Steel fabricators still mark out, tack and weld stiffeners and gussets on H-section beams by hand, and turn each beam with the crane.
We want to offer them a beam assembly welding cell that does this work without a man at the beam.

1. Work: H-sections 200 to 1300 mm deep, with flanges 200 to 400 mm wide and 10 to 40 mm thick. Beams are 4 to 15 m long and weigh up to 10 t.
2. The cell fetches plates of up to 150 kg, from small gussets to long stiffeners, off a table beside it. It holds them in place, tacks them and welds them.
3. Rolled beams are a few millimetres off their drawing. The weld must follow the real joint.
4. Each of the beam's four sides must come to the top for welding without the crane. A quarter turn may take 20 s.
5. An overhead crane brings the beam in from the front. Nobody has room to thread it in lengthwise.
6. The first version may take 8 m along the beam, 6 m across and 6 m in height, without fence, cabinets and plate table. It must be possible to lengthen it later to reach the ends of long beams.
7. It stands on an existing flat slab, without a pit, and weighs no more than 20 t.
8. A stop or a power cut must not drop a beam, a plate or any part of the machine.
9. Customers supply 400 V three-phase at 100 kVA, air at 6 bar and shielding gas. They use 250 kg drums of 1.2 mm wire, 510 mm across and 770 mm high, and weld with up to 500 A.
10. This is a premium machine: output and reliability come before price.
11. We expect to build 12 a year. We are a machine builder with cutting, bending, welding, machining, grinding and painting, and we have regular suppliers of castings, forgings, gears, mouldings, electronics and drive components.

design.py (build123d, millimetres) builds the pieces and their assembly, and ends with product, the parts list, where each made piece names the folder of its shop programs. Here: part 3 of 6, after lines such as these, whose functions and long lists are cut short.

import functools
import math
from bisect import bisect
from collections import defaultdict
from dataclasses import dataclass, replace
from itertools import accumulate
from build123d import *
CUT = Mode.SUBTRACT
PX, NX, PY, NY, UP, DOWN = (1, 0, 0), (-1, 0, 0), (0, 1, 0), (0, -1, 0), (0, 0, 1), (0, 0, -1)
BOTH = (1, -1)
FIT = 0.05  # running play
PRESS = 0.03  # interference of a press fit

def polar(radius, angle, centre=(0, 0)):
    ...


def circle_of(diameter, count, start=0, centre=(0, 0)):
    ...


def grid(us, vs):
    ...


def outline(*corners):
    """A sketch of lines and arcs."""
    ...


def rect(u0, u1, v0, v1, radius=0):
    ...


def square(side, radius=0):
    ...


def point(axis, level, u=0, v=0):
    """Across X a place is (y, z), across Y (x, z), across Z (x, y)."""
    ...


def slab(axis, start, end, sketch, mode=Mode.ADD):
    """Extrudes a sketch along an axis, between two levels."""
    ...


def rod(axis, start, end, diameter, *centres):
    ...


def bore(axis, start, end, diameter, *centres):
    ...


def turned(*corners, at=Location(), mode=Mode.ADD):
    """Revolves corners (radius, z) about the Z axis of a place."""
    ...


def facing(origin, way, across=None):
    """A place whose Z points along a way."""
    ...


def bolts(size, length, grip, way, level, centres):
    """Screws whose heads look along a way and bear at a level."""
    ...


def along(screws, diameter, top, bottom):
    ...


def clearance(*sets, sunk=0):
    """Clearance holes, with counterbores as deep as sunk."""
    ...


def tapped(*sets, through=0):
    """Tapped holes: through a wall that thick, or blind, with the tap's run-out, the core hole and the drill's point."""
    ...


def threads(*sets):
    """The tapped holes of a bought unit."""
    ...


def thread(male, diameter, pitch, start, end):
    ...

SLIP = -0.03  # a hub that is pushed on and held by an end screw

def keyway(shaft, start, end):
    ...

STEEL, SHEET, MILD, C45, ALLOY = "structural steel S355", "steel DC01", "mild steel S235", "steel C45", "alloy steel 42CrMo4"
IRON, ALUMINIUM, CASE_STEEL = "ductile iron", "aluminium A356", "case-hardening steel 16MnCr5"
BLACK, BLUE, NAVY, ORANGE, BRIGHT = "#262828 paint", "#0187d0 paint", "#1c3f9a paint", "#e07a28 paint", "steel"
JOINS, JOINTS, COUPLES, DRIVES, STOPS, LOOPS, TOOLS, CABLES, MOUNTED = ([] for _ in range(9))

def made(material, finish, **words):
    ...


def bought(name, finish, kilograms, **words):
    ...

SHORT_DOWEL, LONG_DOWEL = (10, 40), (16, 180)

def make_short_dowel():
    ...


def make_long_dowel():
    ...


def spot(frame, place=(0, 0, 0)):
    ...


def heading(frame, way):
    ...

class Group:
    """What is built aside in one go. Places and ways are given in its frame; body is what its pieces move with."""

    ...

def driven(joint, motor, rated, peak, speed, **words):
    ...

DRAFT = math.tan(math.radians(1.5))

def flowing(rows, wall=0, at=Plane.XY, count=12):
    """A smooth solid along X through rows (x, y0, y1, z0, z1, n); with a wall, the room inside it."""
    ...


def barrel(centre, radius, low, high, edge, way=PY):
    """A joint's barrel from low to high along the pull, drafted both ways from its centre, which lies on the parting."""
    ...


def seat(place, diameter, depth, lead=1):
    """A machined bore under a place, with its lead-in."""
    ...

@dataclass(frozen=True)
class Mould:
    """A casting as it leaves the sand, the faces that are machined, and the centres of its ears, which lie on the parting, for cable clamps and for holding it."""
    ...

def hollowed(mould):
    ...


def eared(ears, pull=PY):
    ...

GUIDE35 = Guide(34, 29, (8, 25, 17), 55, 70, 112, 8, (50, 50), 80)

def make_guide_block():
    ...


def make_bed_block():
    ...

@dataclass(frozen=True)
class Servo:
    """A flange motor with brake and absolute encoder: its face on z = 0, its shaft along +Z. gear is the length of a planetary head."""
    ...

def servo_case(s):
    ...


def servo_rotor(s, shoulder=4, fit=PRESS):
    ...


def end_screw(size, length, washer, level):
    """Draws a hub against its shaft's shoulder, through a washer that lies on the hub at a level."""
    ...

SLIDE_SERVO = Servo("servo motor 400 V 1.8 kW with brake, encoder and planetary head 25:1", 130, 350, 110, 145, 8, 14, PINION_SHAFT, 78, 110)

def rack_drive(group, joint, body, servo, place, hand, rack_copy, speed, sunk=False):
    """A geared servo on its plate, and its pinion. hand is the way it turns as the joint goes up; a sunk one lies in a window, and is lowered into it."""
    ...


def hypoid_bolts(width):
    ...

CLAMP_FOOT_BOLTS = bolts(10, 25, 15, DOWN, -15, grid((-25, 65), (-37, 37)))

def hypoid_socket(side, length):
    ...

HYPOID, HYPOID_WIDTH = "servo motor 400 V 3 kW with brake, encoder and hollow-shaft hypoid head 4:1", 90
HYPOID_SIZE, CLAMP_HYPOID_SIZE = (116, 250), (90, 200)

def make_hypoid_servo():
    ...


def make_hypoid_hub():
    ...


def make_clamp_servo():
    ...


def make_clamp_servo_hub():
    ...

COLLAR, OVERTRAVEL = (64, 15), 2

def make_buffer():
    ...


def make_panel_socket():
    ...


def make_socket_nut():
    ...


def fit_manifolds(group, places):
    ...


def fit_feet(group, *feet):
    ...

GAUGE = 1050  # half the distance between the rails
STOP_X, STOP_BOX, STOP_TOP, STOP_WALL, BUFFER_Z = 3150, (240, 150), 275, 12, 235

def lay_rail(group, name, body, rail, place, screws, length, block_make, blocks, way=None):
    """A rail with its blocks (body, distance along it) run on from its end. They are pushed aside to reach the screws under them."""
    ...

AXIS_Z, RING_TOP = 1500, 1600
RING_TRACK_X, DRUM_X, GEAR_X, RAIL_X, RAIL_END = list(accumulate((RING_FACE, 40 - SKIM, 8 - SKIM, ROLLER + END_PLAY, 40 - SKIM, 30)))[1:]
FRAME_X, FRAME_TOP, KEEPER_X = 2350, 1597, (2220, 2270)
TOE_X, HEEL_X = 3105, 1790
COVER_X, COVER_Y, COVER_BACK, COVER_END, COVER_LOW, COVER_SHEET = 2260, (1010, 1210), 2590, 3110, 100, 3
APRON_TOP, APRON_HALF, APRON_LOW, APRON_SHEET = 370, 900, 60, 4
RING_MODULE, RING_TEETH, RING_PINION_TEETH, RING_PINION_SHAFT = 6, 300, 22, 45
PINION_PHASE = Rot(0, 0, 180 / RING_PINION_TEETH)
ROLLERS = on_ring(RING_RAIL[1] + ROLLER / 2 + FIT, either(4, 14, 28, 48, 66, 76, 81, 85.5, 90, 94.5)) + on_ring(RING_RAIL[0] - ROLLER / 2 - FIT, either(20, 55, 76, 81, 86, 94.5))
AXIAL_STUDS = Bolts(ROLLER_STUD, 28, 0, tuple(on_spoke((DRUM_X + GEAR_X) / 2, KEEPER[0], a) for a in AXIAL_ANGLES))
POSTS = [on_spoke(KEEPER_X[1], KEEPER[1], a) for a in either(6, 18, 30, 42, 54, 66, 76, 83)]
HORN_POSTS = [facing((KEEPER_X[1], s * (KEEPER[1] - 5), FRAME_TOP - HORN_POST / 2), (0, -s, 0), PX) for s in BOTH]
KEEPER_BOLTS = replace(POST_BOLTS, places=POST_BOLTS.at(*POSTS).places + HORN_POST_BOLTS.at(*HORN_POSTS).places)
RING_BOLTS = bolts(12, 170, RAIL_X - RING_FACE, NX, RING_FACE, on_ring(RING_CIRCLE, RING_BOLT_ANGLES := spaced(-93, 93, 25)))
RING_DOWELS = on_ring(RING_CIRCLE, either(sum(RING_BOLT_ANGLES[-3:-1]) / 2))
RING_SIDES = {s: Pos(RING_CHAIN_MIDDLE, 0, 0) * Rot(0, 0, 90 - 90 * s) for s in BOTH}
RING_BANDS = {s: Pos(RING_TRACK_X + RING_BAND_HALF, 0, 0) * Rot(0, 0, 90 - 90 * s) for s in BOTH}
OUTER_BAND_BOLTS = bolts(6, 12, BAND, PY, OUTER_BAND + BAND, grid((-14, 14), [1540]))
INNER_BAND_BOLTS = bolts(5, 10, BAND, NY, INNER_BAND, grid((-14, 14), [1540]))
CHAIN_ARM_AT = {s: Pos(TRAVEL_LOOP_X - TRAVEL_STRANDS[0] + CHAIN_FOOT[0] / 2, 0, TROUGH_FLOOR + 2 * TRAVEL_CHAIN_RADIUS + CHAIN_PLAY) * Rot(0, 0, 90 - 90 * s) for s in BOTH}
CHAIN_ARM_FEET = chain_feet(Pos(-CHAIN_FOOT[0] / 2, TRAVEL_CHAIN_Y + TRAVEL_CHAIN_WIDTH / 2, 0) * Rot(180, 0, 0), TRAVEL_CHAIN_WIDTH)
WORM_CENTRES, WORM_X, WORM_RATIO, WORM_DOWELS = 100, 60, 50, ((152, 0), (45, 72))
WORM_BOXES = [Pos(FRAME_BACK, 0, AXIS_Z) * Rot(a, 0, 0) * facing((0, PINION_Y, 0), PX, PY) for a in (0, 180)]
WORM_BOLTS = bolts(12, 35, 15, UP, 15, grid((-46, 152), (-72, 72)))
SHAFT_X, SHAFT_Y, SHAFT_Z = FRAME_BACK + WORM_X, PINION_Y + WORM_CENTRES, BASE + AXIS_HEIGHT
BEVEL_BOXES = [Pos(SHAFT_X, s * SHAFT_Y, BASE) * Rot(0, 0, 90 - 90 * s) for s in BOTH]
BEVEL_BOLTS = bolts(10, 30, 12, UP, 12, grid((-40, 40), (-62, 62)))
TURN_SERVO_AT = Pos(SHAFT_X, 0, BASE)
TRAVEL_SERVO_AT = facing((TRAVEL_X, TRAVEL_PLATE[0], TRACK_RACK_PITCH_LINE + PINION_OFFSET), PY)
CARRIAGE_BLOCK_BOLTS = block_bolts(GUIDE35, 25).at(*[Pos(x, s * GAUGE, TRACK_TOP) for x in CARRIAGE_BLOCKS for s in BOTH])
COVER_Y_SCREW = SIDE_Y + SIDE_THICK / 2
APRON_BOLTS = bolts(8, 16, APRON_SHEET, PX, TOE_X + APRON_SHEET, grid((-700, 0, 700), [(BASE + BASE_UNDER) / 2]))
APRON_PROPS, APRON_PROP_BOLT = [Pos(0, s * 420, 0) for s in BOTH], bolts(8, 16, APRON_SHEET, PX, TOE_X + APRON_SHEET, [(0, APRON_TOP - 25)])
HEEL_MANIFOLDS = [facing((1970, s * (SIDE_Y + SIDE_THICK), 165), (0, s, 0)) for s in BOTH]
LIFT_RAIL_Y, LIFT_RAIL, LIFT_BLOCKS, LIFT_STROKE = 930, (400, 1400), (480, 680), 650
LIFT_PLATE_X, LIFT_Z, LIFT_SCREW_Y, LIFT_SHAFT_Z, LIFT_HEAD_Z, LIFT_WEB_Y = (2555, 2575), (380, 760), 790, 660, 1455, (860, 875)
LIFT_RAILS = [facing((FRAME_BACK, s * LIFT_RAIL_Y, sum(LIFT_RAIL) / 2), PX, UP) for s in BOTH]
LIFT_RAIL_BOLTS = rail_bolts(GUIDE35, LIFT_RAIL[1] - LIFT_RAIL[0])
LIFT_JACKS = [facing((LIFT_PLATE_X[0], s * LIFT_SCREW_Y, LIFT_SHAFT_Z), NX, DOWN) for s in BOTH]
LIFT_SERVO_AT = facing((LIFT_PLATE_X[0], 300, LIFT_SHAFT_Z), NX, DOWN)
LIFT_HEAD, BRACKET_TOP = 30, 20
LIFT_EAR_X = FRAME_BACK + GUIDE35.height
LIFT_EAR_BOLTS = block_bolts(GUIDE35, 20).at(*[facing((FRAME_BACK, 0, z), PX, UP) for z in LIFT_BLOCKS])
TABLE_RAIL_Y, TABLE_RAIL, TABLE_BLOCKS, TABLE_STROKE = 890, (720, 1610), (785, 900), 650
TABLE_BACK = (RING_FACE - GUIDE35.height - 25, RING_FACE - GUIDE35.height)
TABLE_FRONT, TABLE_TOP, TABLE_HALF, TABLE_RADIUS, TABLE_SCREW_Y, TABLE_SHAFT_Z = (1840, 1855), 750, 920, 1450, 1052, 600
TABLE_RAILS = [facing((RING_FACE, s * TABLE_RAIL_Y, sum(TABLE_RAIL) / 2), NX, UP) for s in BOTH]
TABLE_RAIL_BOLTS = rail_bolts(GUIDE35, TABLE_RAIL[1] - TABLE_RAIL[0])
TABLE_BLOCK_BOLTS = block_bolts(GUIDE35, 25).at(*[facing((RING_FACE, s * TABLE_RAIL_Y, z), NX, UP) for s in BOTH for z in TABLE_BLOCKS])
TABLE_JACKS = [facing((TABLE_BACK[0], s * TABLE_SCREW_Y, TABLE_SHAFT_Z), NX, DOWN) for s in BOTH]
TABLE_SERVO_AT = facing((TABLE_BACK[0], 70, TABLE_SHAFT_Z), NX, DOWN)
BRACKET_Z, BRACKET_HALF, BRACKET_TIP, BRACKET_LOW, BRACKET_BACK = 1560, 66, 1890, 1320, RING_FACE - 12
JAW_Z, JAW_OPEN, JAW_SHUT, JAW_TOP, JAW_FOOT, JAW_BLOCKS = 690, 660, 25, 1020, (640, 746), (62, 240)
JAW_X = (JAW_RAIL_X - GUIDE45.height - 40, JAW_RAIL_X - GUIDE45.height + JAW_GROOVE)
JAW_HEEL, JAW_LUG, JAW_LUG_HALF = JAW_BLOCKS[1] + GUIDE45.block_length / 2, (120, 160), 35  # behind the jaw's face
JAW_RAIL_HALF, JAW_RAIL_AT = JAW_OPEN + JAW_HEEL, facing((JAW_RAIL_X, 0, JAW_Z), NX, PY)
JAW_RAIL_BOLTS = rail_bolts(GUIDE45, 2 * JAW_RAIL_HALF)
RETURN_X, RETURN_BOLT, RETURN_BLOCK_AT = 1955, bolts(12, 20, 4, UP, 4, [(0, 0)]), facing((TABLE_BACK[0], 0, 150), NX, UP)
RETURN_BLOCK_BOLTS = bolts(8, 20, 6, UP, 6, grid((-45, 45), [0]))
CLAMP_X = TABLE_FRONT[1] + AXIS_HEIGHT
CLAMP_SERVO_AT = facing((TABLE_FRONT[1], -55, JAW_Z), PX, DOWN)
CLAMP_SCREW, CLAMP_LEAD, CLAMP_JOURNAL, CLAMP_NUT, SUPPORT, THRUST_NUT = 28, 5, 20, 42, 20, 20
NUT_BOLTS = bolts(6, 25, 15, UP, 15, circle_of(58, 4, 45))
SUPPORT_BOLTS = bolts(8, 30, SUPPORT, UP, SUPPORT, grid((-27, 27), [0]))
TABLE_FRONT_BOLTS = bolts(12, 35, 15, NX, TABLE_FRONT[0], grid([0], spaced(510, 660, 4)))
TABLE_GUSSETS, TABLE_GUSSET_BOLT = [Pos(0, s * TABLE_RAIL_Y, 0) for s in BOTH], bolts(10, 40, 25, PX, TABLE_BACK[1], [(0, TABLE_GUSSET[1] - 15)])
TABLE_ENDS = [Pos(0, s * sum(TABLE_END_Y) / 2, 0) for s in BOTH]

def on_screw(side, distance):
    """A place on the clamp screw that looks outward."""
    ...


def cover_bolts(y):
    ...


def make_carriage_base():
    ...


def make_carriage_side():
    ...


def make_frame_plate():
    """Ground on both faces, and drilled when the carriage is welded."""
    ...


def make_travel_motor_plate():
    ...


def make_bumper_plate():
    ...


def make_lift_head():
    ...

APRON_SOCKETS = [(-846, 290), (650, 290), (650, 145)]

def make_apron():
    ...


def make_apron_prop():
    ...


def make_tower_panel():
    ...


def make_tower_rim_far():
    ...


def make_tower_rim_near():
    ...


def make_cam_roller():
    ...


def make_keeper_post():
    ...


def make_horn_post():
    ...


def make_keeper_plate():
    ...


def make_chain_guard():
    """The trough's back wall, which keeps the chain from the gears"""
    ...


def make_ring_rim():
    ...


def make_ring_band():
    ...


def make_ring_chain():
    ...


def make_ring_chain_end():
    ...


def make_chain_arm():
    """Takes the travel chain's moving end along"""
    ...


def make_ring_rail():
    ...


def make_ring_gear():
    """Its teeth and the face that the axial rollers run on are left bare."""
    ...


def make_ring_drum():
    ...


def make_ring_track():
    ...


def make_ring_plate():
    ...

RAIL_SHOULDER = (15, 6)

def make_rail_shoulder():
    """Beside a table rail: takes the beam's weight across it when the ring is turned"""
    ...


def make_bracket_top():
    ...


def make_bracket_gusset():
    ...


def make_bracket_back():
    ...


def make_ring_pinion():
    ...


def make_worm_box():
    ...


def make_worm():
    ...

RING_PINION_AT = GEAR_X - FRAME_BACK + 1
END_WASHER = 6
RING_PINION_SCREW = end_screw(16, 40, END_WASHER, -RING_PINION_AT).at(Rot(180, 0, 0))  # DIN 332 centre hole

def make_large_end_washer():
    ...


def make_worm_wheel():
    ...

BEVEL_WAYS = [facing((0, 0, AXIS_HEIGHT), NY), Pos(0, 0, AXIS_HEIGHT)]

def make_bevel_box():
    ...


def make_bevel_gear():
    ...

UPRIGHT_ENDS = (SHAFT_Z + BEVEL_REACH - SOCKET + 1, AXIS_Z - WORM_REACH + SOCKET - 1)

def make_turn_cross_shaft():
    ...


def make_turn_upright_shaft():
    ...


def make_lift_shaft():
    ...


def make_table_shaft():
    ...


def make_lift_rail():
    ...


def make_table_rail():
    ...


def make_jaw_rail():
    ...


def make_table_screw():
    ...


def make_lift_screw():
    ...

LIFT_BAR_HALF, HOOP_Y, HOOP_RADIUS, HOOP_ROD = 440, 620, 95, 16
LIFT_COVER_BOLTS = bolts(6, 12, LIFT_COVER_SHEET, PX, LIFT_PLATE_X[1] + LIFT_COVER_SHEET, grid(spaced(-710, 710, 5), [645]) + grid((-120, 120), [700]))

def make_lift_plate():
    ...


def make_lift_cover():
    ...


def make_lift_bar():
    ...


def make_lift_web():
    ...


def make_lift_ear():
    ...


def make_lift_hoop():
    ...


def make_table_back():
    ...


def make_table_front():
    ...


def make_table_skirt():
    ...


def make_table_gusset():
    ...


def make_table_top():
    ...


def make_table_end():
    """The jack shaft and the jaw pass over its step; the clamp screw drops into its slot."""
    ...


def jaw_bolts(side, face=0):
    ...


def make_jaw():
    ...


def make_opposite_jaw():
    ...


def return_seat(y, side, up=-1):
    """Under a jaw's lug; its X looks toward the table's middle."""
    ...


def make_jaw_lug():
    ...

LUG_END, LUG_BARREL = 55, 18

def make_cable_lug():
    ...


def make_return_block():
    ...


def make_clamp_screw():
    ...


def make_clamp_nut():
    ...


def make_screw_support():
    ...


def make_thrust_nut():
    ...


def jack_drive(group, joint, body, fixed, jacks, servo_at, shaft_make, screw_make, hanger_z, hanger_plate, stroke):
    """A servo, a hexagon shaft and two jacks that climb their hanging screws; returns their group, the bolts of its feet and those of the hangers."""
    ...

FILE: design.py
def build_rotator(tag, frame, rack_copy, far):
    """far is the side that looks toward the bed, where the cables come in."""
    carriage, ring, lift, table = (f"{tag} {part}" for part in ("carriage", "ring", "lift beam", "table"))
    unit = Group(tag + " rotator", carriage, frame)

    # welded carriage
    base = unit.put(make_carriage_base)
    plate = unit.put(make_frame_plate, weld=base)
    for s in BOTH:
        wall = unit.put(make_carriage_side, Pos(0, s * COVER_Y_SCREW, 0), way=(0, s, 0), weld=[base, plate])
        if s == far:
            unit.put(make_chain_arm, CHAIN_ARM_AT[far], way=(0, s, 0), weld=wall)
        unit.put(make_lift_head, Pos(0, s * LIFT_SCREW_Y, 0), way=PX, weld=plate)
    unit.put(make_travel_motor_plate, weld=base)
    unit.put(make_apron_prop, *APRON_PROPS, weld=base)
    bumpers = [[unit.put(make_bumper_plate, Pos(x, s * GAUGE, 0) * Rot(0, 0, 90 - 90 * s), weld=base) for s in BOTH] for x in (TOE_X - 10, HEEL_X + 10)]
    unit.put(make_buffer, facing((HEEL_X, GAUGE, BUFFER_Z), NX), way=NX, travel=20)
    fit_manifolds(unit, HEEL_MANIFOLDS)
    fit_feet(unit, *[CHAIN_ARM_AT[far] * foot for foot in CHAIN_ARM_FEET])
    rack_drive(unit, tag + " travel", carriage, SLIDE_SERVO, TRAVEL_SERVO_AT, 1, rack_copy, 200, sunk=True)

    # turning drive: cross shaft, two bevel boxes, two upright shafts, two worm boxes, two pinions half a turn apart
    turn, cross = tag + " turn", tag + " cross shaft"
    train = Group(turn + " drive", carriage, frame)
    train.put(make_turn_cross_shaft, Pos(SHAFT_X, 0, SHAFT_Z), body=cross)
    motor = train.unit(TURN_SERVO_AT, PY, 1200, (make_hypoid_servo, carriage), (make_hypoid_hub, cross))
    pinions = []
    for s, bevel, box in zip(BOTH, BEVEL_BOXES, WORM_BOXES):
        upright, pinion = (f"{tag} {part} {1 + (s < 0)}" for part in ("upright shaft", "pinion"))
        gears = [train.enter(make_bevel_gear.title, bevel * way, body) for way, body in zip(BEVEL_WAYS, (cross, upright))]
        train.step([train.enter(make_bevel_box.title, bevel, carriage), *gears], (0, s, 0), 80)
        train.put(make_turn_upright_shaft, Pos(SHAFT_X, s * SHAFT_Y, sum(UPRIGHT_ENDS) / 2) * Rot(90, 0, 0), travel=60, body=upright)
        worm = [train.enter(make.title, place, body) for make, place, body in ((make_worm_box, box, carriage), (make_worm, box, upright), (make_worm_wheel, box * PINION_PHASE, pinion))]
        train.step(worm, UP, 80)
        unit.spins(upright, carriage, (SHAFT_X, s * SHAFT_Y, SHAFT_Z), UP, pinion, WORM_RATIO * s, worm[1:])
        if s > 0:
            unit.spins(cross, carriage, (SHAFT_X, 0, SHAFT_Z), PY, upright, 1, gears)
        pinions.append((pinion, box, worm[0]))
    unit.mount(train, [(250, 0, 0), (0, 0, 1600)])
    unit.screw(WORM_BOLTS.at(*WORM_BOXES), hypoid_bolts(HYPOID_WIDTH).at(TURN_SERVO_AT))
    unit.screw(BEVEL_BOLTS.at(*BEVEL_BOXES), out=180, then=(900, 0, 0))
    # 9.8 N m x 4 x 50 x 300 / 22, at 55 per cent; the motor's brake holds it. The unbalanced ring, the rollers and a rated beam 50 off centre need 13 kN m
    driven(turn, motor, 14700, 23000, 6.5)
    unit.socket(turn, TURN_SERVO_AT * hypoid_socket(*HYPOID_SIZE))

    # ring: two dowels keep its gear true to its rail, and each worm box is dowelled when its backlash is set
    unit.put(make_cam_roller, *[facing((FRAME_X, *c), NX) for c in ROLLERS], way=NX, travel=40)
    wheel = Group(tag + " ring wheel", ring, frame)
    rail, gear = wheel.put(make_ring_rail), wheel.put(make_ring_gear, way=NX)
    drum = wheel.put(make_ring_drum, way=NX)
    pins = wheel.put(make_long_dowel, *[facing((RAIL_END, *c), NX) for c in RING_DOWELS], way=NX, travel=200, press=[rail, gear, drum])
    unit.mount(wheel, NX, 700)
    for pinion, box, case in pinions:
        copy = unit.put(make_ring_pinion, box * PINION_PHASE * Pos(0, 0, RING_PINION_AT), way=NX, travel=80, body=pinion)
        unit.put(make_large_end_washer, box * Pos(0, 0, RING_PINION_AT - END_WASHER), way=NX, travel=80, body=pinion)
        unit.screw(RING_PINION_SCREW.at(box), body=pinion)
        unit.put(make_short_dowel, *[box * Pos(*c, WORM_BOLTS.grip - SHORT_DOWEL[1]) for c in WORM_DOWELS], way=PX, travel=50, press=[plate, case])
        unit.spins(pinion, carriage, spot(box), PX, turn, -RING_TEETH / RING_PINION_TEETH, (copy, gear), unit=False)
    keeper = Group(tag + " keeper", carriage, frame)
    arc = keeper.put(make_keeper_plate)
    keeper.put(make_ring_rim, *RING_SIDES.values(), way=NX, weld=keeper.put(make_chain_guard, way=PX, weld=arc))
    for place in AXIAL_STUDS.places:
        keeper.put(make_cam_roller, place, way=heading(place, UP), travel=40)
    unit.put(make_keeper_post, *POSTS, way=NX)
    unit.put(make_horn_post, *HORN_POSTS, way=NX)
    unit.mount(keeper, NX, 700)
    unit.screw(KEEPER_BOLTS)
    unit.put(make_ring_chain, RING_SIDES[far], way=NX)
    unit.screw(OUTER_BAND_BOLTS.at(RING_SIDES[far]))
    unit.put(make_ring_track, way=NX, travel=700, body=ring, press=pins)
    face = Group(tag + " ring face", ring, frame)
    disc = face.put(make_ring_plate, press=pins)
    for s, rail_place in zip(BOTH, TABLE_RAILS):
        back = face.put(make_bracket_back, Pos(0, s * TABLE_SCREW_Y, 0), way=NX, weld=disc)
        top = face.put(make_bracket_top, Pos(0, s * TABLE_SCREW_Y, 0), way=NX, weld=back)
        face.put(make_bracket_gusset, *[Pos(0, s * TABLE_SCREW_Y + k * (BRACKET_HALF - 6), 0) for k in BOTH], way=NX, weld=[back, top])
        face.put(make_rail_shoulder, Pos(0, s * (GUIDE35.width + RAIL_SHOULDER[0]) / 2, 0) * rail_place, way=NX, weld=disc)
    face.put(make_ring_band, *RING_BANDS.values(), way=PX, weld=disc)
    face.put(make_ring_chain_end, RING_BANDS[far], way=(0, far, 0), travel=30)
    face.screw(INNER_BAND_BOLTS.at(RING_BANDS[far]))
    unit.mount(face, NX, 700)
    unit.screw(RING_BOLTS, body=ring)
    unit.joint(turn, "hinge", carriage, ring, (GEAR_X, 0, AXIS_Z), PX, (-180, 180))

    # centring table with the two jaws
    for k, place in enumerate(TABLE_RAILS):
        lay_rail(unit, f"{table} guide {k + 1}", ring, make_table_rail, place, TABLE_RAIL_BOLTS, TABLE_RAIL[1] - TABLE_RAIL[0], make_guide_block, [(table, z - sum(TABLE_RAIL) / 2) for z in TABLE_BLOCKS])
    slide = Group(table, table, frame)
    ends = slide.put(make_table_end, *TABLE_ENDS, way=NX, weld=slide.put(make_table_back))
    train, feet, hangers = jack_drive(slide, tag + " centre", table, ring, TABLE_JACKS, TABLE_SERVO_AT, make_table_shaft, make_table_screw, BRACKET_Z, BRACKET_TOP, TABLE_STROKE)
    from_above = [(-5, 0, 0), (0, 0, 800)]
    slide.mount(train, from_above)
    slide.put(make_return_block, RETURN_BLOCK_AT, way=NX)
    slide.screw(*feet, RETURN_BLOCK_BOLTS.at(RETURN_BLOCK_AT))
    clamp, spindle, jaws = tag + " clamp", tag + " clamp screw", [f"{tag} jaw {k}" for k in (1, 2)]
    blocks = [(body, s * (JAW_OPEN + y)) for s, body in zip(BOTH, jaws) for y in JAW_BLOCKS]
    runners = lay_rail(slide, clamp + " guide", table, make_jaw_rail, JAW_RAIL_AT, JAW_RAIL_BOLTS, 2 * JAW_RAIL_HALF, make_bed_block, blocks, from_above)
    drive = Group(clamp + " drive", table, frame)
    motor = drive.unit(CLAMP_SERVO_AT, UP, 100, (make_clamp_servo, table), (make_clamp_servo_hub, spindle))
    screw = drive.put(make_clamp_screw, Pos(CLAMP_X, 0, JAW_Z) * Rot(0, 90, 0), way=PY, travel=1200, body=spindle)
    fingers, nuts = [], []
    for s, body, make in zip(BOTH, jaws, (make_jaw, make_opposite_jaw)):
        finger, outward, nut, lug = Group(body, body, frame), (0, s, 0), on_screw(s, JAW_OPEN + JAW_LUG[1]), s * (JAW_OPEN + sum(JAW_LUG) / 2)
        fingers.append(finger.put(make, Pos(0, s * JAW_OPEN, 0)))
        finger.put(make_jaw_lug, Pos(0, lug, JAW_Z) * Rot(90 - 90 * s, 0, 0) * Pos(0, 0, -JAW_Z), way=NX, weld=fingers[-1])
        nuts.append(finger.put(make_clamp_nut, nut, way=outward, travel=60))
        finger.screw(NUT_BOLTS.at(nut))
        drive.mount(finger, outward, 420)
        drive.put(make_screw_support, on_screw(s, TABLE_HALF), way=outward, travel=60)
        drive.put(make_thrust_nut, on_screw(s, TABLE_HALF + SUPPORT + FIT), way=outward, travel=30, body=spindle)
    slide.mount(drive, UP, 700)
    slide.steps[-1]["aside"] = {runner: heading(frame, (0, -math.copysign(JAW_HEEL + 2 * JAW_SHUT, y), 0)) for runner, y in runners.items()}
    for s, body in zip(BOTH, jaws):
        slide.screw(jaw_bolts(s, JAW_OPEN), body=body)
        terminal = return_seat(s * (JAW_OPEN + sum(JAW_LUG) / 2), s)
        slide.put(make_cable_lug, terminal, way=DOWN, travel=30, body=body)
        slide.screw(RETURN_BOLT.at(terminal), body=body)
        slide.socket(body, terminal * facing((LUG_END, 0, LUG_BARREL / 2), PX), body)
        slide.screw(SUPPORT_BOLTS.at(on_screw(s, TABLE_HALF)))
    STOPS.extend([{"joint": clamp, "at": 0, "between": [nuts[0], ends[0]]}, {"joint": clamp, "at": JAW_OPEN - JAW_SHUT, "between": fingers}])
    front = Group(table + " front", table, frame)
    web = front.put(make_table_front)
    front.put(make_table_skirt, way=DOWN, weld=web)
    front.put(make_table_gusset, *TABLE_GUSSETS, weld=front.put(make_table_top, weld=web))
    slide.mount(front, NX, 300)
    slide.screw(TABLE_FRONT_BOLTS.at(*TABLE_ENDS), CLAMP_FOOT_BOLTS.at(CLAMP_SERVO_AT), TABLE_GUSSET_BOLT.at(*TABLE_GUSSETS))
    unit.mount(slide, NX, 700)
    unit.screw(TABLE_BLOCK_BOLTS, body=table)
    unit.screw(hangers, body=ring)
    unit.joint(tag + " centre", "slide", ring, table, (TABLE_BACK[1], 0, TABLE_TOP), UP, (-OVERTRAVEL, TABLE_STROKE + OVERTRAVEL))
    unit.joint(clamp, "slide", table, jaws[0], (JAW_X[1], JAW_OPEN, JAW_Z), NY, (0, JAW_OPEN - JAW_SHUT))
    unit.joint(jaws[1], "slide", table, jaws[1], (JAW_X[1], -JAW_OPEN, JAW_Z), PY, (0, JAW_OPEN - JAW_SHUT))
    unit.spins(spindle, table, (CLAMP_X, 0, JAW_Z), PY, clamp, 360 / CLAMP_LEAD, (screw, nuts[0]))
    COUPLES.append({"follows": jaws[1], "drive": spindle, "ratio": CLAMP_LEAD / 360, "between": [nuts[1], screw], "unit": True})
    # 4.9 N m x 12 on a lead of 5, at 30 per cent, shared by the two jaws; the screw locks itself
    driven(clamp, motor, 22000, 44000, 20)
    slide.socket(clamp, CLAMP_SERVO_AT * hypoid_socket(*CLAMP_HYPOID_SIZE))

    # loading lift behind the ring
    for k, place in enumerate(LIFT_RAILS):
        lay_rail(unit, f"{lift} guide {k + 1}", carriage, make_lift_rail, place, LIFT_RAIL_BOLTS, LIFT_RAIL[1] - LIFT_RAIL[0], make_guide_block, [(lift, z - sum(LIFT_RAIL) / 2) for z in LIFT_BLOCKS])
    beam = Group(lift, lift, frame)
    plate = beam.put(make_lift_plate)
    beam.put(make_lift_bar, weld=plate)
    beam.put(make_lift_hoop, *[Pos(sum(LIFT_PLATE_X) / 2, s * HOOP_Y, LIFT_Z[1]) for s in BOTH], weld=plate)
    for s in BOTH:
        beam.put(make_lift_ear, Pos(0, s * LIFT_RAIL_Y, 0), way=NX, weld=beam.put(make_lift_web, Pos(0, s * sum(LIFT_WEB_Y) / 2, 0), way=NX, weld=plate))
    train, feet, hangers = jack_drive(beam, tag + " lift", lift, carriage, LIFT_JACKS, LIFT_SERVO_AT, make_lift_shaft, make_lift_screw, LIFT_HEAD_Z, LIFT_HEAD, LIFT_STROKE)
    beam.mount(train, NX, 300)
    beam.put(make_lift_cover, way=PX)
    beam.screw(*feet, LIFT_COVER_BOLTS)
    unit.mount(beam, PX, 900)
    unit.screw(LIFT_EAR_BOLTS.at(*[Pos(0, s * LIFT_RAIL_Y, 0) for s in BOTH]), body=lift)
    unit.screw(hangers)
    unit.joint(tag + " lift", "slide", carriage, lift, (LIFT_EAR_X, 0, LIFT_Z[1]), UP, (-OVERTRAVEL, LIFT_STROKE + OVERTRAVEL))
    return unit, bumpers

def cover_rotator(cell, tag, frame):
    carriage = tag + " carriage"
    site = Group(tag, carriage, frame)
    site.steps = cell.steps
    site.screw(CARRIAGE_BLOCK_BOLTS.only(lambda p: p.X > FRAME_X))
    site.screw(CARRIAGE_BLOCK_BOLTS.only(lambda p: p.X < FRAME_X), out=120, then=(-400, 0, 0))
    apron = Group(tag + " apron", carriage, frame)
    apron.put(make_apron)
    for centre in APRON_SOCKETS:
        apron.put(make_panel_socket, facing((TOE_X + APRON_SHEET, *centre), PX), way=PX, travel=20)
        apron.put(make_socket_nut, facing((TOE_X, *centre), NX), way=NX, travel=20)
    site.mount(apron, [(20, 0, 0), (0, 0, 1500)])
    site.screw(APRON_BOLTS, APRON_PROP_BOLT.at(*APRON_PROPS))
    for s, rim in zip(BOTH, (make_tower_rim_far, make_tower_rim_near)):
        cover = Group(f"{tag} tower cover {1 + (s < 0)}", carriage, frame)
        cover.put(rim, way=(0, -s, 0), weld=cover.put(make_tower_panel, Pos(0, s * (COVER_Y[1] - COVER_SHEET / 2), 0)))
        site.mount(cover, (0, s, 0), 250)
        site.screw(*cover_bolts(s * COVER_Y_SCREW))
    return site


# ---------------------------------------------------------------- the two arms

@dataclass(frozen=True)
class Reducer:
    """A cycloidal reducer with its own main bearings and seals. Its flange lies on z = 0, its output looks along +Z, its motor's face lies at -span."""
    name: str
    diameter: float
    flange: float
    case_circle: float
    case_screw: int
    case_count: int
    pilot: float
    depth: float
    output: float
    height: float
    output_circle: float
    output_screw: int
    output_count: int
    output_turn: float  # of the first screw
    spigot: float
    span: float
    wall: float  # of the link that it drives
    ratio: int
    hollow: float = 0
    offset: float = 0  # of its input, beside a hollow centre

    def case_bolts(self):
        return bolts(self.case_screw, 5 * math.ceil((self.flange + 1.5 * self.case_screw) / 5), self.flange, UP, self.flange, circle_of(self.case_circle, self.case_count, 180 / self.case_count))

    def output_bolts(self):
        return bolts(self.output_screw, 5 * math.ceil((self.wall + 1.25 * self.output_screw) / 5), self.wall, UP, self.height + self.wall, circle_of(self.output_circle, self.output_count, self.output_turn))

    def motor_place(self):
        return Pos(self.offset, 0, -self.span)

    def levels(self):
        """Radii of the input's neck and bearing, and of the output's bearing and neck; the input bearing's two levels."""
        neck = self.hollow / 2 + 6 if self.hollow and not self.offset else 0.07 * self.pilot
        return neck, neck + 10, 0.4 * self.pilot, 0.36 * self.pilot, 8 - self.depth, 18 - self.depth


# A reducer's first figure is the mean torque of a cycle for its rated life, the second what it bears for a moment. Its screws hold the drive's peak by friction of 0.15
SLEW = Reducer("cycloidal reducer 180:1 with hollow centre, 4900 N m mean, 24500 N m at most, 20600 N m tilting", 440, 25, 410, 12, 16, 380, 60, 262, 50, 160, 16, 10, 9, 100, 145, 20, 180, 66, 130)
HEAVY = Reducer("cycloidal reducer 180:1, 4900 N m mean, 24500 N m at most", 325, 25, 298, 12, 16, 270, 60, 262, 50, 160, 16, 10, 9, 100, 145, 20, 180)
ROLL = Reducer("cycloidal reducer 71:1 with hollow input, 1600 N m mean, 8000 N m at most, 4400 N m tilting", 220, 18, 200, 8, 12, 178, 40, 160, 36, 100, 10, 12, 15, 76, 0, 16, 71, 46)
LIGHT = Reducer("cycloidal reducer 126:1, 412 N m mean, 2058 N m at most", 160, 14, 144, 6, 8, 125, 35, 122, 28, 72, 8, 8, 22.5, 44, 100, 12, 126)
HEAVY_SERVO = Servo("servo motor 400 V 7.5 kW, 48 N m, up to 3000 rpm, with brake and encoder", 176, 311, 114.3, 200, 12, 19, 35, 79)
WRIST_SERVO = Servo("servo motor 400 V 3 kW, 9.8 N m, up to 6000 rpm, with brake and encoder", 130, 205, 110, 145, 8, 14, 24, 83)
WRIST_SHOULDER, WRIST_PINION_SCREW = 33, end_screw(8, 20, 2.5, WRIST_SERVO.reach + 1)  # DIN 332 centre hole
LIGHT_SERVO = Servo("servo motor 200 V 1.5 kW with brake and encoder", 100, 175, 95, 115, 6, 10, 19, 45)


def reducer_case(r):
    neck, collar, bearing, throat, low, high = r.levels()
    pilot, hole = r.pilot / 2 - FIT, r.hollow / 2
    turned((hole, -r.depth), (pilot - 1, -r.depth), (pilot, 1 - r.depth), (pilot, 0), (r.diameter / 2, 0), (r.diameter / 2, r.flange), (throat + FIT, r.flange), (throat + FIT, r.flange - 6),
           (bearing + FIT, r.flange - 6), (bearing + FIT, high), (hole, high))
    turned((0, -r.depth), (neck + FIT, -r.depth), (neck + FIT, low), (collar + FIT, low), (collar + FIT, high), (0, high), at=Pos(r.offset, 0, 0), mode=CUT)
    clearance(r.case_bolts())


def reducer_output(r):
    _, _, bearing, throat, _, high = r.levels()
    hole, spigot = r.hollow / 2, r.spigot / 2 - FIT
    turned((hole, high + FIT), (bearing, high + FIT), (bearing, r.flange - 6 - FIT), (throat, r.flange - 6 - FIT), (throat, r.flange + 1), (r.output / 2, r.flange + 1), (r.output / 2, r.height),
           (spigot, r.height), (spigot, r.height + 5), (spigot - 1, r.height + 6), (hole, r.height + 6))
    tapped(r.output_bolts())


def reducer_input(r, motor):
    neck, collar, _, _, low, high = r.levels()
    hub, start = motor.shaft / 2 + 9, 22 - r.span
    turned((0, start), (hub, start), (hub, -r.depth - 1), (neck, -r.depth - 1), (neck, low + FIT), (collar, low + FIT), (collar, high - FIT), (0, high - FIT))
    keyway(motor.shaft, start, motor.reach + 1 - r.span)


@bought(SLEW.name, BLUE, 52)
def make_slew_reducer():
    with BuildPart() as part:
        reducer_case(SLEW)
    return part.part


@bought(SLEW.name, BLUE, 45, threads=threads(SLEW.output_bolts()))
def make_slew_reducer_output():
    with BuildPart() as part:
        reducer_output(SLEW)
    return part.part


@bought(SLEW.name, BRIGHT, 1.5)
def make_slew_reducer_input():
    with BuildPart() as part:
        reducer_input(SLEW, HEAVY_SERVO)
    return part.part


@bought(HEAVY.name, BLUE, 24)
def make_heavy_reducer():
    with BuildPart() as part:
        reducer_case(HEAVY)
    return part.part


@bought(HEAVY.name, BLUE, 31, threads=threads(HEAVY.output_bolts()))
def make_heavy_reducer_output():
    with BuildPart() as part:
        reducer_output(HEAVY)
    return part.part


@bought(HEAVY.name, BRIGHT, 0.95)
def make_heavy_reducer_input():
    with BuildPart() as part:
        reducer_input(HEAVY, HEAVY_SERVO)
    return part.part


@bought(LIGHT.name, BLACK, 2.8)
def make_light_reducer():
    with BuildPart() as part:
        reducer_case(LIGHT)
    return part.part


@bought(LIGHT.name, BLACK, 3.2, threads=threads(LIGHT.output_bolts()))
def make_light_reducer_output():
    with BuildPart() as part:
        reducer_output(LIGHT)
    return part.part


@bought(LIGHT.name, BRIGHT, 0.3)
def make_light_reducer_input():
    with BuildPart() as part:
        reducer_input(LIGHT, LIGHT_SERVO)
    return part.part


@bought(HEAVY_SERVO.name, BLACK, 25)
def make_heavy_servo():
    with BuildPart() as part:
        servo_case(HEAVY_SERVO)
    return part.part


@bought(HEAVY_SERVO.name, BRIGHT, 9)
def make_heavy_servo_rotor():
    with BuildPart() as part:
        servo_rotor(HEAVY_SERVO)
    return part.part


@bought(WRIST_SERVO.name, BLACK, 8)
def make_wrist_servo():
    with BuildPart() as part:
        servo_case(WRIST_SERVO)
    return part.part


@bought(WRIST_SERVO.name, BRIGHT, 3, threads=threads(WRIST_PINION_SCREW))
def make_wrist_servo_rotor():
    with BuildPart() as part:
        servo_rotor(WRIST_SERVO, WRIST_SHOULDER, SLIP)
        tapped(WRIST_PINION_SCREW)
    return part.part


@bought(LIGHT_SERVO.name, BLACK, 4.7)
def make_light_servo():
    with BuildPart() as part:
        servo_case(LIGHT_SERVO)
    return part.part


@bought(LIGHT_SERVO.name, BRIGHT, 1.5)
def make_light_servo_rotor():
    with BuildPart() as part:
        servo_rotor(LIGHT_SERVO)
    return part.part


KITS = {SLEW: (HEAVY_SERVO, make_slew_reducer, make_slew_reducer_output, make_slew_reducer_input, make_heavy_servo, make_heavy_servo_rotor),
        HEAVY: (HEAVY_SERVO, make_heavy_reducer, make_heavy_reducer_output, make_heavy_reducer_input, make_heavy_servo, make_heavy_servo_rotor),
        LIGHT: (LIGHT_SERVO, make_light_reducer, make_light_reducer_output, make_light_reducer_input, make_light_servo, make_light_servo_rotor)}
FLIP = Rot(180, 0, 0)
UPRIGHT = Plane((0, 0, 0), UP, PY)  # rows along Z: (z, x0, x1, y0, y1, n)
SEAT_WALL = {SLEW: (42, 20), HEAVY: (42, 20), LIGHT: (20, 14)}  # under the reducer, under the motor


def motor_bolts(r):
    return KITS[r][0].bolts(SEAT_WALL[r][1] - 4).at(r.motor_place())


def carrier_seats(r, place):
    """Bores and threads for a reducer and, opposite, its motor."""
    seat(place, r.pilot, SEAT_WALL[r][0] + 2)
    seat(place * r.motor_place() * FLIP, KITS[r][0].pilot, SEAT_WALL[r][1])
    if r.offset:
        seat(place * Pos(0, 0, -r.span) * FLIP, r.hollow, SEAT_WALL[r][1])
    tapped(r.case_bolts().at(place), through=SEAT_WALL[r][0])
    tapped(motor_bolts(r).at(place), through=SEAT_WALL[r][1])


def carrier_faces(r, place):
    return [place, place * Pos(0, 0, -r.span) * FLIP]


def output_face(r, place):
    return place * Pos(0, 0, r.height) * FLIP


def driven_seat(r, place):
    seat(output_face(r, place), r.spigot, r.wall)
    clearance(r.output_bolts().at(place))


def fit_drive(group, r, place, joint, carrier, link, hand, angle, rating, turn=0):
    """Reducer and motor on the link that carries them, with the output turned to the joint's angle. turn is the way that the motor's socket looks."""
    servo, case, output, gear, motor_case, rotor = KITS[r]
    shaft, drive = joint + " rotor", place * Pos(r.offset, 0, 0) * Rot(0, 0, turn)
    parts = [group.enter(case.title, place, carrier), group.enter(output.title, place * Rot(0, 0, hand * angle), link), group.enter(gear.title, drive, shaft)]
    group.step(parts, heading(place, UP), r.span + 20)
    group.screw(r.case_bolts().at(place), body=carrier)
    motor = group.unit(drive * Pos(0, 0, -r.span), heading(place, DOWN), servo.reach + 20, (motor_case, carrier), (rotor, shaft))
    JOINS.append([motor[1], parts[2], "press"])  # the input gear is pushed onto the key and held by a draw bolt
    group.socket(joint, drive * Pos(0, 0, -r.span) * servo.socket(), carrier)
    group.screw(motor_bolts(r).at(place), body=carrier)
    group.spins(shaft, carrier, spot(drive), heading(place, UP), joint, hand * r.ratio, (parts[2], parts[1]))
    driven(joint, motor, *rating)


@dataclass(frozen=True)
class Arm:
    slew: Reducer  # of axis 1
    reducer: Reducer  # of axes 2 and 3
    shoulder: tuple  # x and z of axis 2
    lower: float
    offset: float
    fore: float
    flange: float
    side: float  # y of the reducers of axes 2 and 3
    width: float  # of the lower arm
    wall: float
    opening: float  # under the lower arm's caps
    cap_circle: float
    limits: tuple
    speeds: tuple
    pose: tuple

    @property
    def hand(self):
        return math.copysign(1, self.side)

    def out(self, way=1):
        """Toward the side of the lower arm."""
        return (0, way * self.hand, 0)

    @property
    def axis1(self):
        return Pos(0, 0, self.slew.span)

    @property
    def axis2(self):
        return facing((self.shoulder[0], self.side, self.shoulder[1]), self.out())

    @property
    def axis3(self):
        return facing((0, self.side, 0), self.out())

    @property
    def middle(self):
        return self.side + self.hand * (self.reducer.height + self.width / 2)

    def cap_place(self, z):
        return facing((0, self.hand * self.width / 2, z), self.out())

    def cap_bolts(self):
        return bolts(5, 12, 3, UP, 3, circle_of(self.cap_circle, 4, 45))

    def frames(self, base):
        """Where base, turret, lower arm, elbow, forearm, wrist and flange stand in the pose."""
        a = self.pose
        turret = base * Rot(0, 0, a[0])
        lower = turret * Pos(self.shoulder[0], 0, self.shoulder[1]) * Rot(0, a[1], 0)
        elbow = lower * Pos(0, 0, self.lower) * Rot(0, -a[2], 0)
        fore = elbow * Pos(0, 0, self.offset) * Rot(a[3], 0, 0)
        wrist = fore * Pos(self.fore, 0, 0) * Rot(0, -a[4], 0)
        return base, turret, lower, elbow, fore, wrist, wrist * Pos(self.flange, 0, 0) * Rot(a[5], 0, 0)


PICK = Arm(SLEW, HEAVY, (285, 650), 1150, 250, 1490, 250, -137, 150, 18, 190, 215, ((-180, 180), (-60, 76), (-78, 197), (-360, 360), (-125, 125), (-360, 360)), (100, 90, 97, 120, 120, 190), (0, -60, -58, 72, 0, -72))
WELD = Arm(LIGHT, LIGHT, (155, 450), 614, 200, 640, 100, 60, 70, 8, 96, 116, ((-170, 170), (-105, 155), (-85, 150), (-150, 150), (-135, 90), (-210, 210)), (260, 230, 260, 470, 470, 700), (0, -98, -85, 0, -42, 0))
LINKS = ("base", "turret", "lower arm", "elbow", "forearm", "wrist", "flange")


def carrier_barrel(arm, centre, radius, room=False, parting=0):
    """The barrel that holds the reducer and motor of axis 2 or 3, or the room in it."""
    walls = SEAT_WALL[arm.reducer] if room else (0, 0)
    low, high = sorted(arm.side - arm.hand * depth for depth in (walls[0], arm.reducer.span - walls[1]))
    middle = (low + high) / 2 if room else parting
    barrel((centre[0], middle, centre[1]), radius - arm.wall * room, low - middle, high - middle, 6)


FOOT_PARTING = 12


def base_mould(arm, foot, thick, radius):
    span, walls = arm.slew.span, SEAT_WALL[arm.slew]
    ears = [(0, s * (foot + 7), FOOT_PARTING) for s in BOTH]
    with BuildPart() as outside:
        turned((0, 0), (foot - 0.4, 0), (foot, FOOT_PARTING), (foot - 1, thick, 4), (radius + 8, thick, 12), (radius, span, 6), (0, span))
        eared(ears, UP)
    with BuildPart() as room:
        turned((0, walls[1]), (radius - arm.wall + 5, walls[1], 6), (radius - arm.wall, span - walls[0], 6), (0, span - walls[0]))
    return Mould(outside.part, room.part, carrier_faces(arm.slew, arm.axis1), ears, UP)


def turret_mould(arm, rows, radius, ears, tail=lambda room: None, faces=()):
    start = rows[0][0] + arm.reducer.wall
    with BuildPart() as outside:
        add(flowing(rows, at=UPRIGHT))
        carrier_barrel(arm, arm.shoulder, radius)
        tail(False)
        eared(ears)
    with BuildPart() as room:
        add(flowing([(start, *rows[0][1:]), *rows[1:-1], (rows[-1][0] - 10, *rows[-1][1:])], 1.15 * arm.wall, UPRIGHT))
        carrier_barrel(arm, arm.shoulder, radius, True)
        tail(True)
    return Mould(outside.part, room.part, [*carrier_faces(arm.reducer, arm.axis2), output_face(arm.slew, arm.axis1), *faces], ears, arm.out())


def turret_seats(arm):
    carrier_seats(arm.reducer, arm.axis2)
    driven_seat(arm.slew, arm.axis1)
    along(arm.slew.output_bolts().at(arm.axis1), {SLEW: 27, LIGHT: 17.5}[arm.slew], arm.shoulder[1], 8)  # the driver's way to these screws


def lower_arm_places(arm):
    return [facing((0, -arm.hand * (arm.width / 2 + arm.reducer.height), z), arm.out()) for z in (0, arm.lower)]


def lower_arm_mould(arm, rows, radii, ears, lug=lambda: None, faces=()):
    half = arm.width / 2
    with BuildPart() as outside:
        add(flowing(rows, at=UPRIGHT))
        for z, radius in zip((0, arm.lower), radii):
            barrel((0, 0, z), radius, -half, half, arm.width / 8)
        lug()
        eared(ears)
    with BuildPart() as room:
        add(flowing(rows, arm.wall, UPRIGHT))
        for z, radius in zip((0, arm.lower), radii):
            barrel((0, 0, z), radius - arm.wall, 12 - half, half - arm.reducer.wall, arm.width / 10, arm.out(-1))
    return Mould(outside.part, room.part, [*(output_face(arm.reducer, p) for p in lower_arm_places(arm)), *(arm.cap_place(z) for z in (0, arm.lower)), *faces], ears, arm.out(-1))


def lower_arm_seats(arm):
    for z, place in zip((0, arm.lower), lower_arm_places(arm)):
        driven_seat(arm.reducer, place)
        seat(arm.cap_place(z), arm.opening, 12)
        tapped(arm.cap_bolts().at(arm.cap_place(z)), through=12)


def build_main_axes(tag, arm, base, pieces, ratings, balancer=None):
    """Base, turret, lower arm and elbow with axes 1 to 3. Returns a group for each link, from base to flange; the elbow's is built aside."""
    r, frames, bodies = arm.reducer, arm.frames(base), [f"{tag} {link}" for link in LINKS]
    bodies[0] = pieces["on"]
    at = [Group(body, body, frame) for body, frame in zip(bodies, frames)]
    for group in at[1:3]:
        group.steps = at[0].steps
    at[0].name = tag + " arm"
    at[0].put(pieces["base"])
    fit_drive(at[0], arm.slew, arm.axis1, tag + " 1", bodies[0], bodies[1], 1, arm.pose[0], (*ratings[0], arm.speeds[0]), 0 if arm.slew.offset else 180)
    at[1].put(pieces["turret"], travel=60)
    at[1].screw(arm.slew.output_bolts().at(arm.axis1))
    fit_drive(at[1], r, arm.axis2, tag + " 2", bodies[1], bodies[2], arm.hand, arm.pose[1], (*ratings[1], arm.speeds[1]))
    shift = Pos(0, arm.middle, 0)
    lower = Group(bodies[2], bodies[2], frames[2])
    lower.put(pieces["lower"], shift)
    if balancer:
        balancer(at[1], lower)
    at[2].mount(lower, arm.out(), 400)
    at[2].screw(r.output_bolts().at(shift * lower_arm_places(arm)[0]))
    at[3].put(pieces["elbow"])
    fit_drive(at[3], r, arm.axis3, tag + " 3", bodies[3], bodies[2], arm.hand, arm.pose[2], (*ratings[2], arm.speeds[2]))
    for k, axis in enumerate((UP, PY, NY, PX, NY, PX)):
        at[k + 1].joint(f"{tag} {k + 1}", "hinge", bodies[k], bodies[k + 1], (0, 0, arm.slew.span if k == 0 else 0), axis, [v - arm.pose[k] for v in arm.limits[k]])
    return at


def close_lower_arm(arm, at, cap):
    shift = Pos(0, arm.middle, 0)
    at[2].mount(at[3], arm.out(-1), 400)
    at[2].screw(arm.reducer.output_bolts().at(shift * lower_arm_places(arm)[1]))
    places = [shift * arm.cap_place(z) for z in (0, arm.lower)]
    at[2].put(cap, *places, way=arm.out(), travel=30)
    at[2].screw(arm.cap_bolts().at(*places))


def arm_cap(arm):
    rod("Z", 0, 3, arm.cap_circle + 18)
    clearance(arm.cap_bolts())


# ---------------------------------------------------------------- picking arm: 215 kg at 2912

# At full reach it tilts its base with 17 kN m, and the harness runs up through the middle of axis 1
PICK_FOOT, PICK_FOOT_CIRCLE, PICK_BASE_BARREL = 315, 570, 240
PICK_FOOT_BOLTS = bolts(20, 60, 35, UP, 35, circle_of(PICK_FOOT_CIRCLE, 8, 22.5))
PICK_TURRET = [(195, -135, 135, -135, 135, 2), (290, -150, 200, -142, 125, 2.4), (440, -30, 370, -128, 8, 3), (650, 150, 420, -105, 3, 3)]
PICK_LOWER_ARM = [(0, -95, 178, -60, 60, 4), (300, -75, 185, -68, 68, 5), (780, -112, 118, -68, 68, 5), (1150, -170, 100, -62, 62, 4)]
PICK_ELBOW = [(0, -55, 55, -150, 150, 4), (110, -60, 60, -140, 130, 4), (200, -64, 64, -100, 108, 5)]
PICK_BARREL, ELBOW_PARTING = 180, -65
TRUNNION, CRANK, BALANCER_Y = (-275, 610), polar(250, 195), -212
BALANCER, BALANCER_ENDS, BALANCER_ROD = 300, (-260, 140), 45
# The balancer pulls with 30 kN, 7.5 kN m at full reach: 140 MPa in its trunnion and 110 in the crank pin
TRUNNION_BUSH, TAIL_BOSS, CRANK_PIN, LUG_HALF = (70, 75, 40), (-58, 45), (50, 40), 27  # CRANK_PIN: in the rod's eye, in the lug
TAIL_FACES = [facing((TRUNNION[0], y, TRUNNION[1]), way) for y, way in zip(TAIL_BOSS, (NY, PY))]
CRANK_FACE = facing((CRANK[0], LUG_HALF, CRANK[1]), PY)
MOTOR_PLATE, GEAR_CASE_END, ARM_TUBE_END, FOREARM_END = (200, 230), 315, 730, 1160
TUBE_FLANGE, TUBE_DOWELS = 20, ((-158, 90), (95, -140))  # about the forearm's axis
ELBOW_BOLTS = bolts(12, 70, 30 + TUBE_FLANGE, PX, MOTOR_PLATE[1] + TUBE_FLANGE, grid((ELBOW_PARTING - 36, ELBOW_PARTING + 36), (-60, 0, 60)))
TUBE_BOLTS = bolts(16, 45, TUBE_FLANGE, PX, MOTOR_PLATE[1] + TUBE_FLANGE, grid((-133, 133), (PICK.offset - 133, PICK.offset + 133)))
WRIST_MODULE, WRIST_PINION, WRIST_WHEEL, WRIST_FACE, WHEEL_PITCH = 2, 24, 76, 15, 18
WRIST_MOTOR_ANGLES = (41, -41, 180)
WRIST_MOTORS = [facing((MOTOR_PLATE[0], *polar(WRIST_MODULE * (WRIST_PINION + WRIST_WHEEL) / 2, a, (0, PICK.offset))), PX) for a in WRIST_MOTOR_ANGLES]
WRIST_MOTOR_TURNS = [Rot(0, 0, a) for a in (90, 90, -90)]  # the way their sockets look
ARM_HOLE_X, ARM_HOLE_Z = (-30, 5, 40), (300, 860)
WHEEL_X = [MOTOR_PLATE[0] + WRIST_SHOULDER + WHEEL_PITCH * k for k in (2, 1, 0)]  # wheels of axes 4, 5 and 6
ROLL_AT = facing((ARM_TUBE_END, 0, PICK.offset), PX)
FOREARM_START = ARM_TUBE_END + ROLL.height
WRIST_BOLTS = bolts(10, 35, 20, PX, FOREARM_END + 20, circle_of(186, 8, 22.5))


@functools.cache
def pick_base_mould():
    return base_mould(PICK, PICK_FOOT, 35, PICK_BASE_BARREL)


@made(IRON, BLUE)
def make_pick_base():
    with BuildPart() as part:
        hollowed(pick_base_mould())
        carrier_seats(SLEW, PICK.axis1)
        clearance(PICK_FOOT_BOLTS)
    return part.part


@functools.cache
def pick_turret_mould():
    def tail(room):
        centre, root = (TRUNNION[0], 0, TRUNNION[1]), (-40, 310)
        if room:
            return barrel(centre, 41, TAIL_BOSS[0] + TRUNNION_BUSH[2], TAIL_BOSS[1] - TRUNNION_BUSH[2], 2)
        slant = math.degrees(math.atan2(TRUNNION[1] - root[1], TRUNNION[0] - root[0]))
        add(flowing([(0, -85, 85, -40, 40, 5), (190, -66, 66, -40, 40, 5), (math.dist(root, TRUNNION), -52, 52, -40, 40, 5)], at=Plane((root[0], 0, root[1]), (*polar(1, slant)[:1], 0, polar(1, slant)[1]), PY), count=5))
        barrel(centre, 64, *TAIL_BOSS, 5)
    ears = [(x, 0, z) for x, z in (*(polar(PICK_BARREL + 9, a, PICK.shoulder) for a in (-20, 45, 110)), polar(73, 90, TRUNNION), (208, 290), (-158, 260))]
    return turret_mould(PICK, PICK_TURRET, PICK_BARREL, ears, tail, TAIL_FACES)


@made(IRON, BLUE)
def make_pick_turret():
    with BuildPart() as part:
        hollowed(pick_turret_mould())
        turret_seats(PICK)
        for face in TAIL_FACES:
            seat(face, *TRUNNION_BUSH[1:])
    return part.part


@functools.cache
def pick_lower_arm_mould():
    def lug():
        barrel((CRANK[0], 0, CRANK[1]), 42, -LUG_HALF, LUG_HALF, 5)
        barrel((0.78 * CRANK[0], 0, 0.78 * CRANK[1]), 62, -22, 22, 5)
    return lower_arm_mould(PICK, PICK_LOWER_ARM, (190, 212), [(194, 0, 300), (-121, 0, 780)], lug, [CRANK_FACE])


@made(IRON, BLUE)
def make_pick_lower_arm():
    with BuildPart() as part:
        hollowed(pick_lower_arm_mould())
        lower_arm_seats(PICK)
        seat(CRANK_FACE, CRANK_PIN[1], 2 * LUG_HALF)
        bore("Y", 0, PICK.width / 2, 25, *grid(ARM_HOLE_X, ARM_HOLE_Z[:1]), (ARM_HOLE_X[0], ARM_HOLE_Z[1]))
        bore("Y", 0, -PICK.width / 2, 25, *grid(ARM_HOLE_X[1:], ARM_HOLE_Z[1:]))
    return part.part


@made(SHEET, BLUE)
def make_pick_cap():
    with BuildPart() as part:
        arm_cap(PICK)
    return part.part


@functools.cache
def pick_elbow_mould():
    rows = [(x, -z1, -z0, y0, y1, n) for x, y0, y1, z0, z1, n in PICK_ELBOW]
    lying = Plane((0, ELBOW_PARTING, 0), PX, PY)
    ears = [point("Y", ELBOW_PARTING, *polar(PICK_BARREL + 9, a)) for a in (135, 285)]
    with BuildPart() as outside:
        add(flowing(rows, at=lying, count=8))
        carrier_barrel(PICK, (0, 0), PICK_BARREL, parting=ELBOW_PARTING)
        eared(ears)
    with BuildPart() as room:
        carrier_barrel(PICK, (0, 0), PICK_BARREL, True)
    return Mould(outside.part, room.part, [*carrier_faces(HEAVY, PICK.axis3), facing((MOTOR_PLATE[0], ELBOW_PARTING, 0), PX)], ears, PICK.out())


@made(IRON, BLUE)
def make_pick_elbow():
    with BuildPart() as part:
        hollowed(pick_elbow_mould())
        carrier_seats(HEAVY, PICK.axis3)
        tapped(ELBOW_BOLTS)
    return part.part


INNER_SHAFT, MIDDLE_SHAFT, OUTER_SHAFT = 20, (30, 21), (46, 33)  # axes 6, 5 and 4
MIDDLE_BUSH, OUTER_BUSH, WHEEL_PRESS = (20, 22, 15), (30, 34, 20), 0.05  # each tube runs on the shaft inside it
BUSH_DEPTH, BUSH_PLAY = 22, 0.09  # a bush lies beyond the wheel, whose fit would close it; its own fit leaves 0.06 of this play
TAIL_BEARING, RING_FIT = (20, 42, 12), 0.01  # seats k5 and N7
TAIL_SEAT, TAIL_CAP = TAIL_BEARING[1] - RING_FIT, (37, 7)


def forearm_joint(inset=0):
    """The outline that the motor plate and the arm tube's flange share, about the forearm's axis."""
    z = -PICK.offset
    return offset(outline((152, 152, 25), (-172, 152, 25), (-172, -152, 25), (-135, z + 40, 25), (-135, z - 100, 25), (5, z - 100, 25), (152, -152, 25)), -inset, mode=Mode.PRIVATE)


@made(STEEL, BLUE)
def make_wrist_motor_plate():
    """Lies between the elbow and the arm tube's foot, and closes the gear case with liquid gasket."""
    section = Pos(0, PICK.offset) * forearm_joint()
    with BuildPart() as part:
        z = PICK.offset
        slab("X", *MOTOR_PLATE, section)
        bore("X", *MOTOR_PLATE, WRIST_SERVO.pilot, *[spot(place)[1:] for place in WRIST_MOTORS])
        bore("X", *MOTOR_PLATE, TAIL_CAP[0], (0, z))
        seat(facing((MOTOR_PLATE[1], 0, z), PX), TAIL_SEAT, TAIL_BEARING[2])
        bore("X", *MOTOR_PLATE, SHORT_DOWEL[0], *[(y, z + up) for y, up in TUBE_DOWELS])
        tapped(WRIST_SERVO.bolts().at(*WRIST_MOTORS), TUBE_BOLTS, through=30)
        clearance(ELBOW_BOLTS)
    return part.part


@bought("sealing cap 37 x 7, NBR on steel", "black rubber", 0.01)
def make_tail_cap():
    with BuildPart() as part:
        rod("Z", 0, TAIL_CAP[1], TAIL_CAP[0] + PRESS)
        bore("Z", 2, TAIL_CAP[1], TAIL_CAP[0] - 4)
    return part.part


def tapering(stations):
    """A loft along X through (x, side, corner radius)."""
    loft([Plane.YZ.offset(x) * square(side, radius) for x, side, radius in stations], ruled=True)


TUBE_SIDES, FOREARM_TUBE = ((GEAR_CASE_END - 10, 238), (ARM_TUBE_END, 220)), (155, 125)
GUIDE_NECK, GUIDE_STEM = 26, 40  # a post draws up on the shoulder of its neck
GUIDE_OUTLINE = [(0, 0), (17, 0), (18, 1), (18, 6), (7, 6), (7, GUIDE_NECK), (4, GUIDE_NECK), (4, GUIDE_STEM - 1), (3, GUIDE_STEM), (0, GUIDE_STEM)]
TUBE_TAPER = math.atan2(TUBE_SIDES[0][1] - TUBE_SIDES[1][1], 2 * (TUBE_SIDES[1][0] - TUBE_SIDES[0][0]))
TUBE_GUIDES = [Pos(TUBE_SIDES[0][0], 0, TUBE_SIDES[0][1] / 2) * Rot(0, math.degrees(TUBE_TAPER), 0) * Pos(x, 0, GUIDE_NECK) * FLIP for x in (205, 310)]
TUBE_PLUG = Pos(TUBE_SIDES[0][0], TUBE_SIDES[0][1] / 2, -35) * Rot(0, 0, -math.degrees(TUBE_TAPER)) * facing((360, 0, 0), PY)  # the grease is filled here
PLUG_HOLE, PLUG_DEPTH = 25, 12
FOREARM_GUIDE = Rot(-PICK.pose[3], 0, 0) * Pos(FOREARM_END - 45, 0, FOREARM_TUBE[0] / 2 + GUIDE_NECK) * FLIP


@made(C45, "blackened steel", threads=[thread(True, 8, 1.25, (0, 0, GUIDE_NECK + 2), (0, 0, GUIDE_STEM))])
def make_hose_post():
    with BuildPart() as part:
        turned(*GUIDE_OUTLINE)
    return part.part


@bought("sealing plug 25 with a head of 44, NBR", "white rubber", 0.012, material="rubber")
def make_tube_plug():
    with BuildPart() as part:
        turned((0, -PLUG_DEPTH), (PLUG_HOLE / 2 - 1, -PLUG_DEPTH), (PLUG_HOLE / 2 + 0.4, 2 - PLUG_DEPTH), (PLUG_HOLE / 2 + 0.4, 0), (22, 0), (22, 3, 2), (0, 3))
    return part.part


def post_holes(*places):
    for place in places:
        turned((0, 0), (4, 0), (4, GUIDE_STEM + 12), (0, GUIDE_STEM + 12), at=place, mode=CUT)


def post_threads(places):
    return [thread(False, 8, 1.25, spot(p, (0, 0, GUIDE_NECK)), spot(p, (0, 0, GUIDE_STEM))) for p in places]


@functools.cache
def arm_tube_mould():
    """Its foot and rib reach down to the elbow's screws, and take the forearm's 6 kN m with 70 MPa."""
    rear = MOTOR_PLATE[1]
    ears = [(rear + FOOT_PARTING, y, z) for y, z in ((159, 0), (0, 159), (-179, 0), (84, -255))]
    flange = [Plane.YZ.offset(rear + x) * forearm_joint(1.2 * DRAFT * abs(x - FOOT_PARTING)) for x in (0, FOOT_PARTING, TUBE_FLANGE)]
    rib = [Plane.YZ.offset(x) * rect(ELBOW_PARTING - half, ELBOW_PARTING + half, low, top, 4) for x, half, low, top in ((rear + TUBE_FLANGE - 1, 18, -345, -99), (rear + 160, 13, -128, -104))]
    with BuildPart() as outside:
        loft(flange, ruled=True)
        eared(ears, PX)
        turned((0, rear + 10), (146, rear + 10), (144, GEAR_CASE_END, 14), (0, GEAR_CASE_END), at=facing((0, 0, 0), PX))
        tapering([(*TUBE_SIDES[0], 64), (*TUBE_SIDES[1], 55)])
        loft(rib, ruled=True)
    with BuildPart() as room:
        turned((0, rear + 45), (131, rear + 45), (131, GEAR_CASE_END - 16, 8), (0, GEAR_CASE_END - 16), at=facing((0, 0, 0), PX))
        tapering([(GEAR_CASE_END - 30, 210, 52), (ARM_TUBE_END - 22, 192, 42)])
    return Mould(outside.part, room.part, [facing((rear, 0, 0), NX), facing((ARM_TUBE_END, 0, 0), PX)], ears, PX)


@made(IRON, BLUE, threads=post_threads(TUBE_GUIDES))
def make_pick_arm_tube():
    with BuildPart() as part:
        hollowed(arm_tube_mould())
        down = Pos(0, 0, -PICK.offset)
        seat(facing((MOTOR_PLATE[1], 0, 0), NX), 262, 46)
        seat(down * ROLL_AT, ROLL.pilot, 22)
        tapped(ROLL.case_bolts().at(down * ROLL_AT))
        clearance(TUBE_BOLTS.at(down), ELBOW_BOLTS.at(down))
        bore("X", MOTOR_PLATE[1], MOTOR_PLATE[1] + TUBE_FLANGE, SHORT_DOWEL[0], *TUBE_DOWELS)
        bore("Y", ELBOW_PARTING - 20, ELBOW_PARTING + 20, 22, (MOTOR_PLATE[1] + 75, -180), (MOTOR_PLATE[1] + 50, -232))  # for the air and signal lines
        post_holes(*TUBE_GUIDES)
        turned((0, 0), (PLUG_HOLE / 2, 0), (PLUG_HOLE / 2, -30), (0, -30), at=TUBE_PLUG, mode=CUT)
    return part.part


@bought(ROLL.name, BLUE, 7.5)
def make_roll_reducer():
    with BuildPart() as part:
        reducer_case(ROLL)
    return part.part


@bought(ROLL.name, BLUE, 7.5, threads=threads(ROLL.output_bolts()))
def make_roll_reducer_output():
    with BuildPart() as part:
        reducer_output(ROLL)
    return part.part
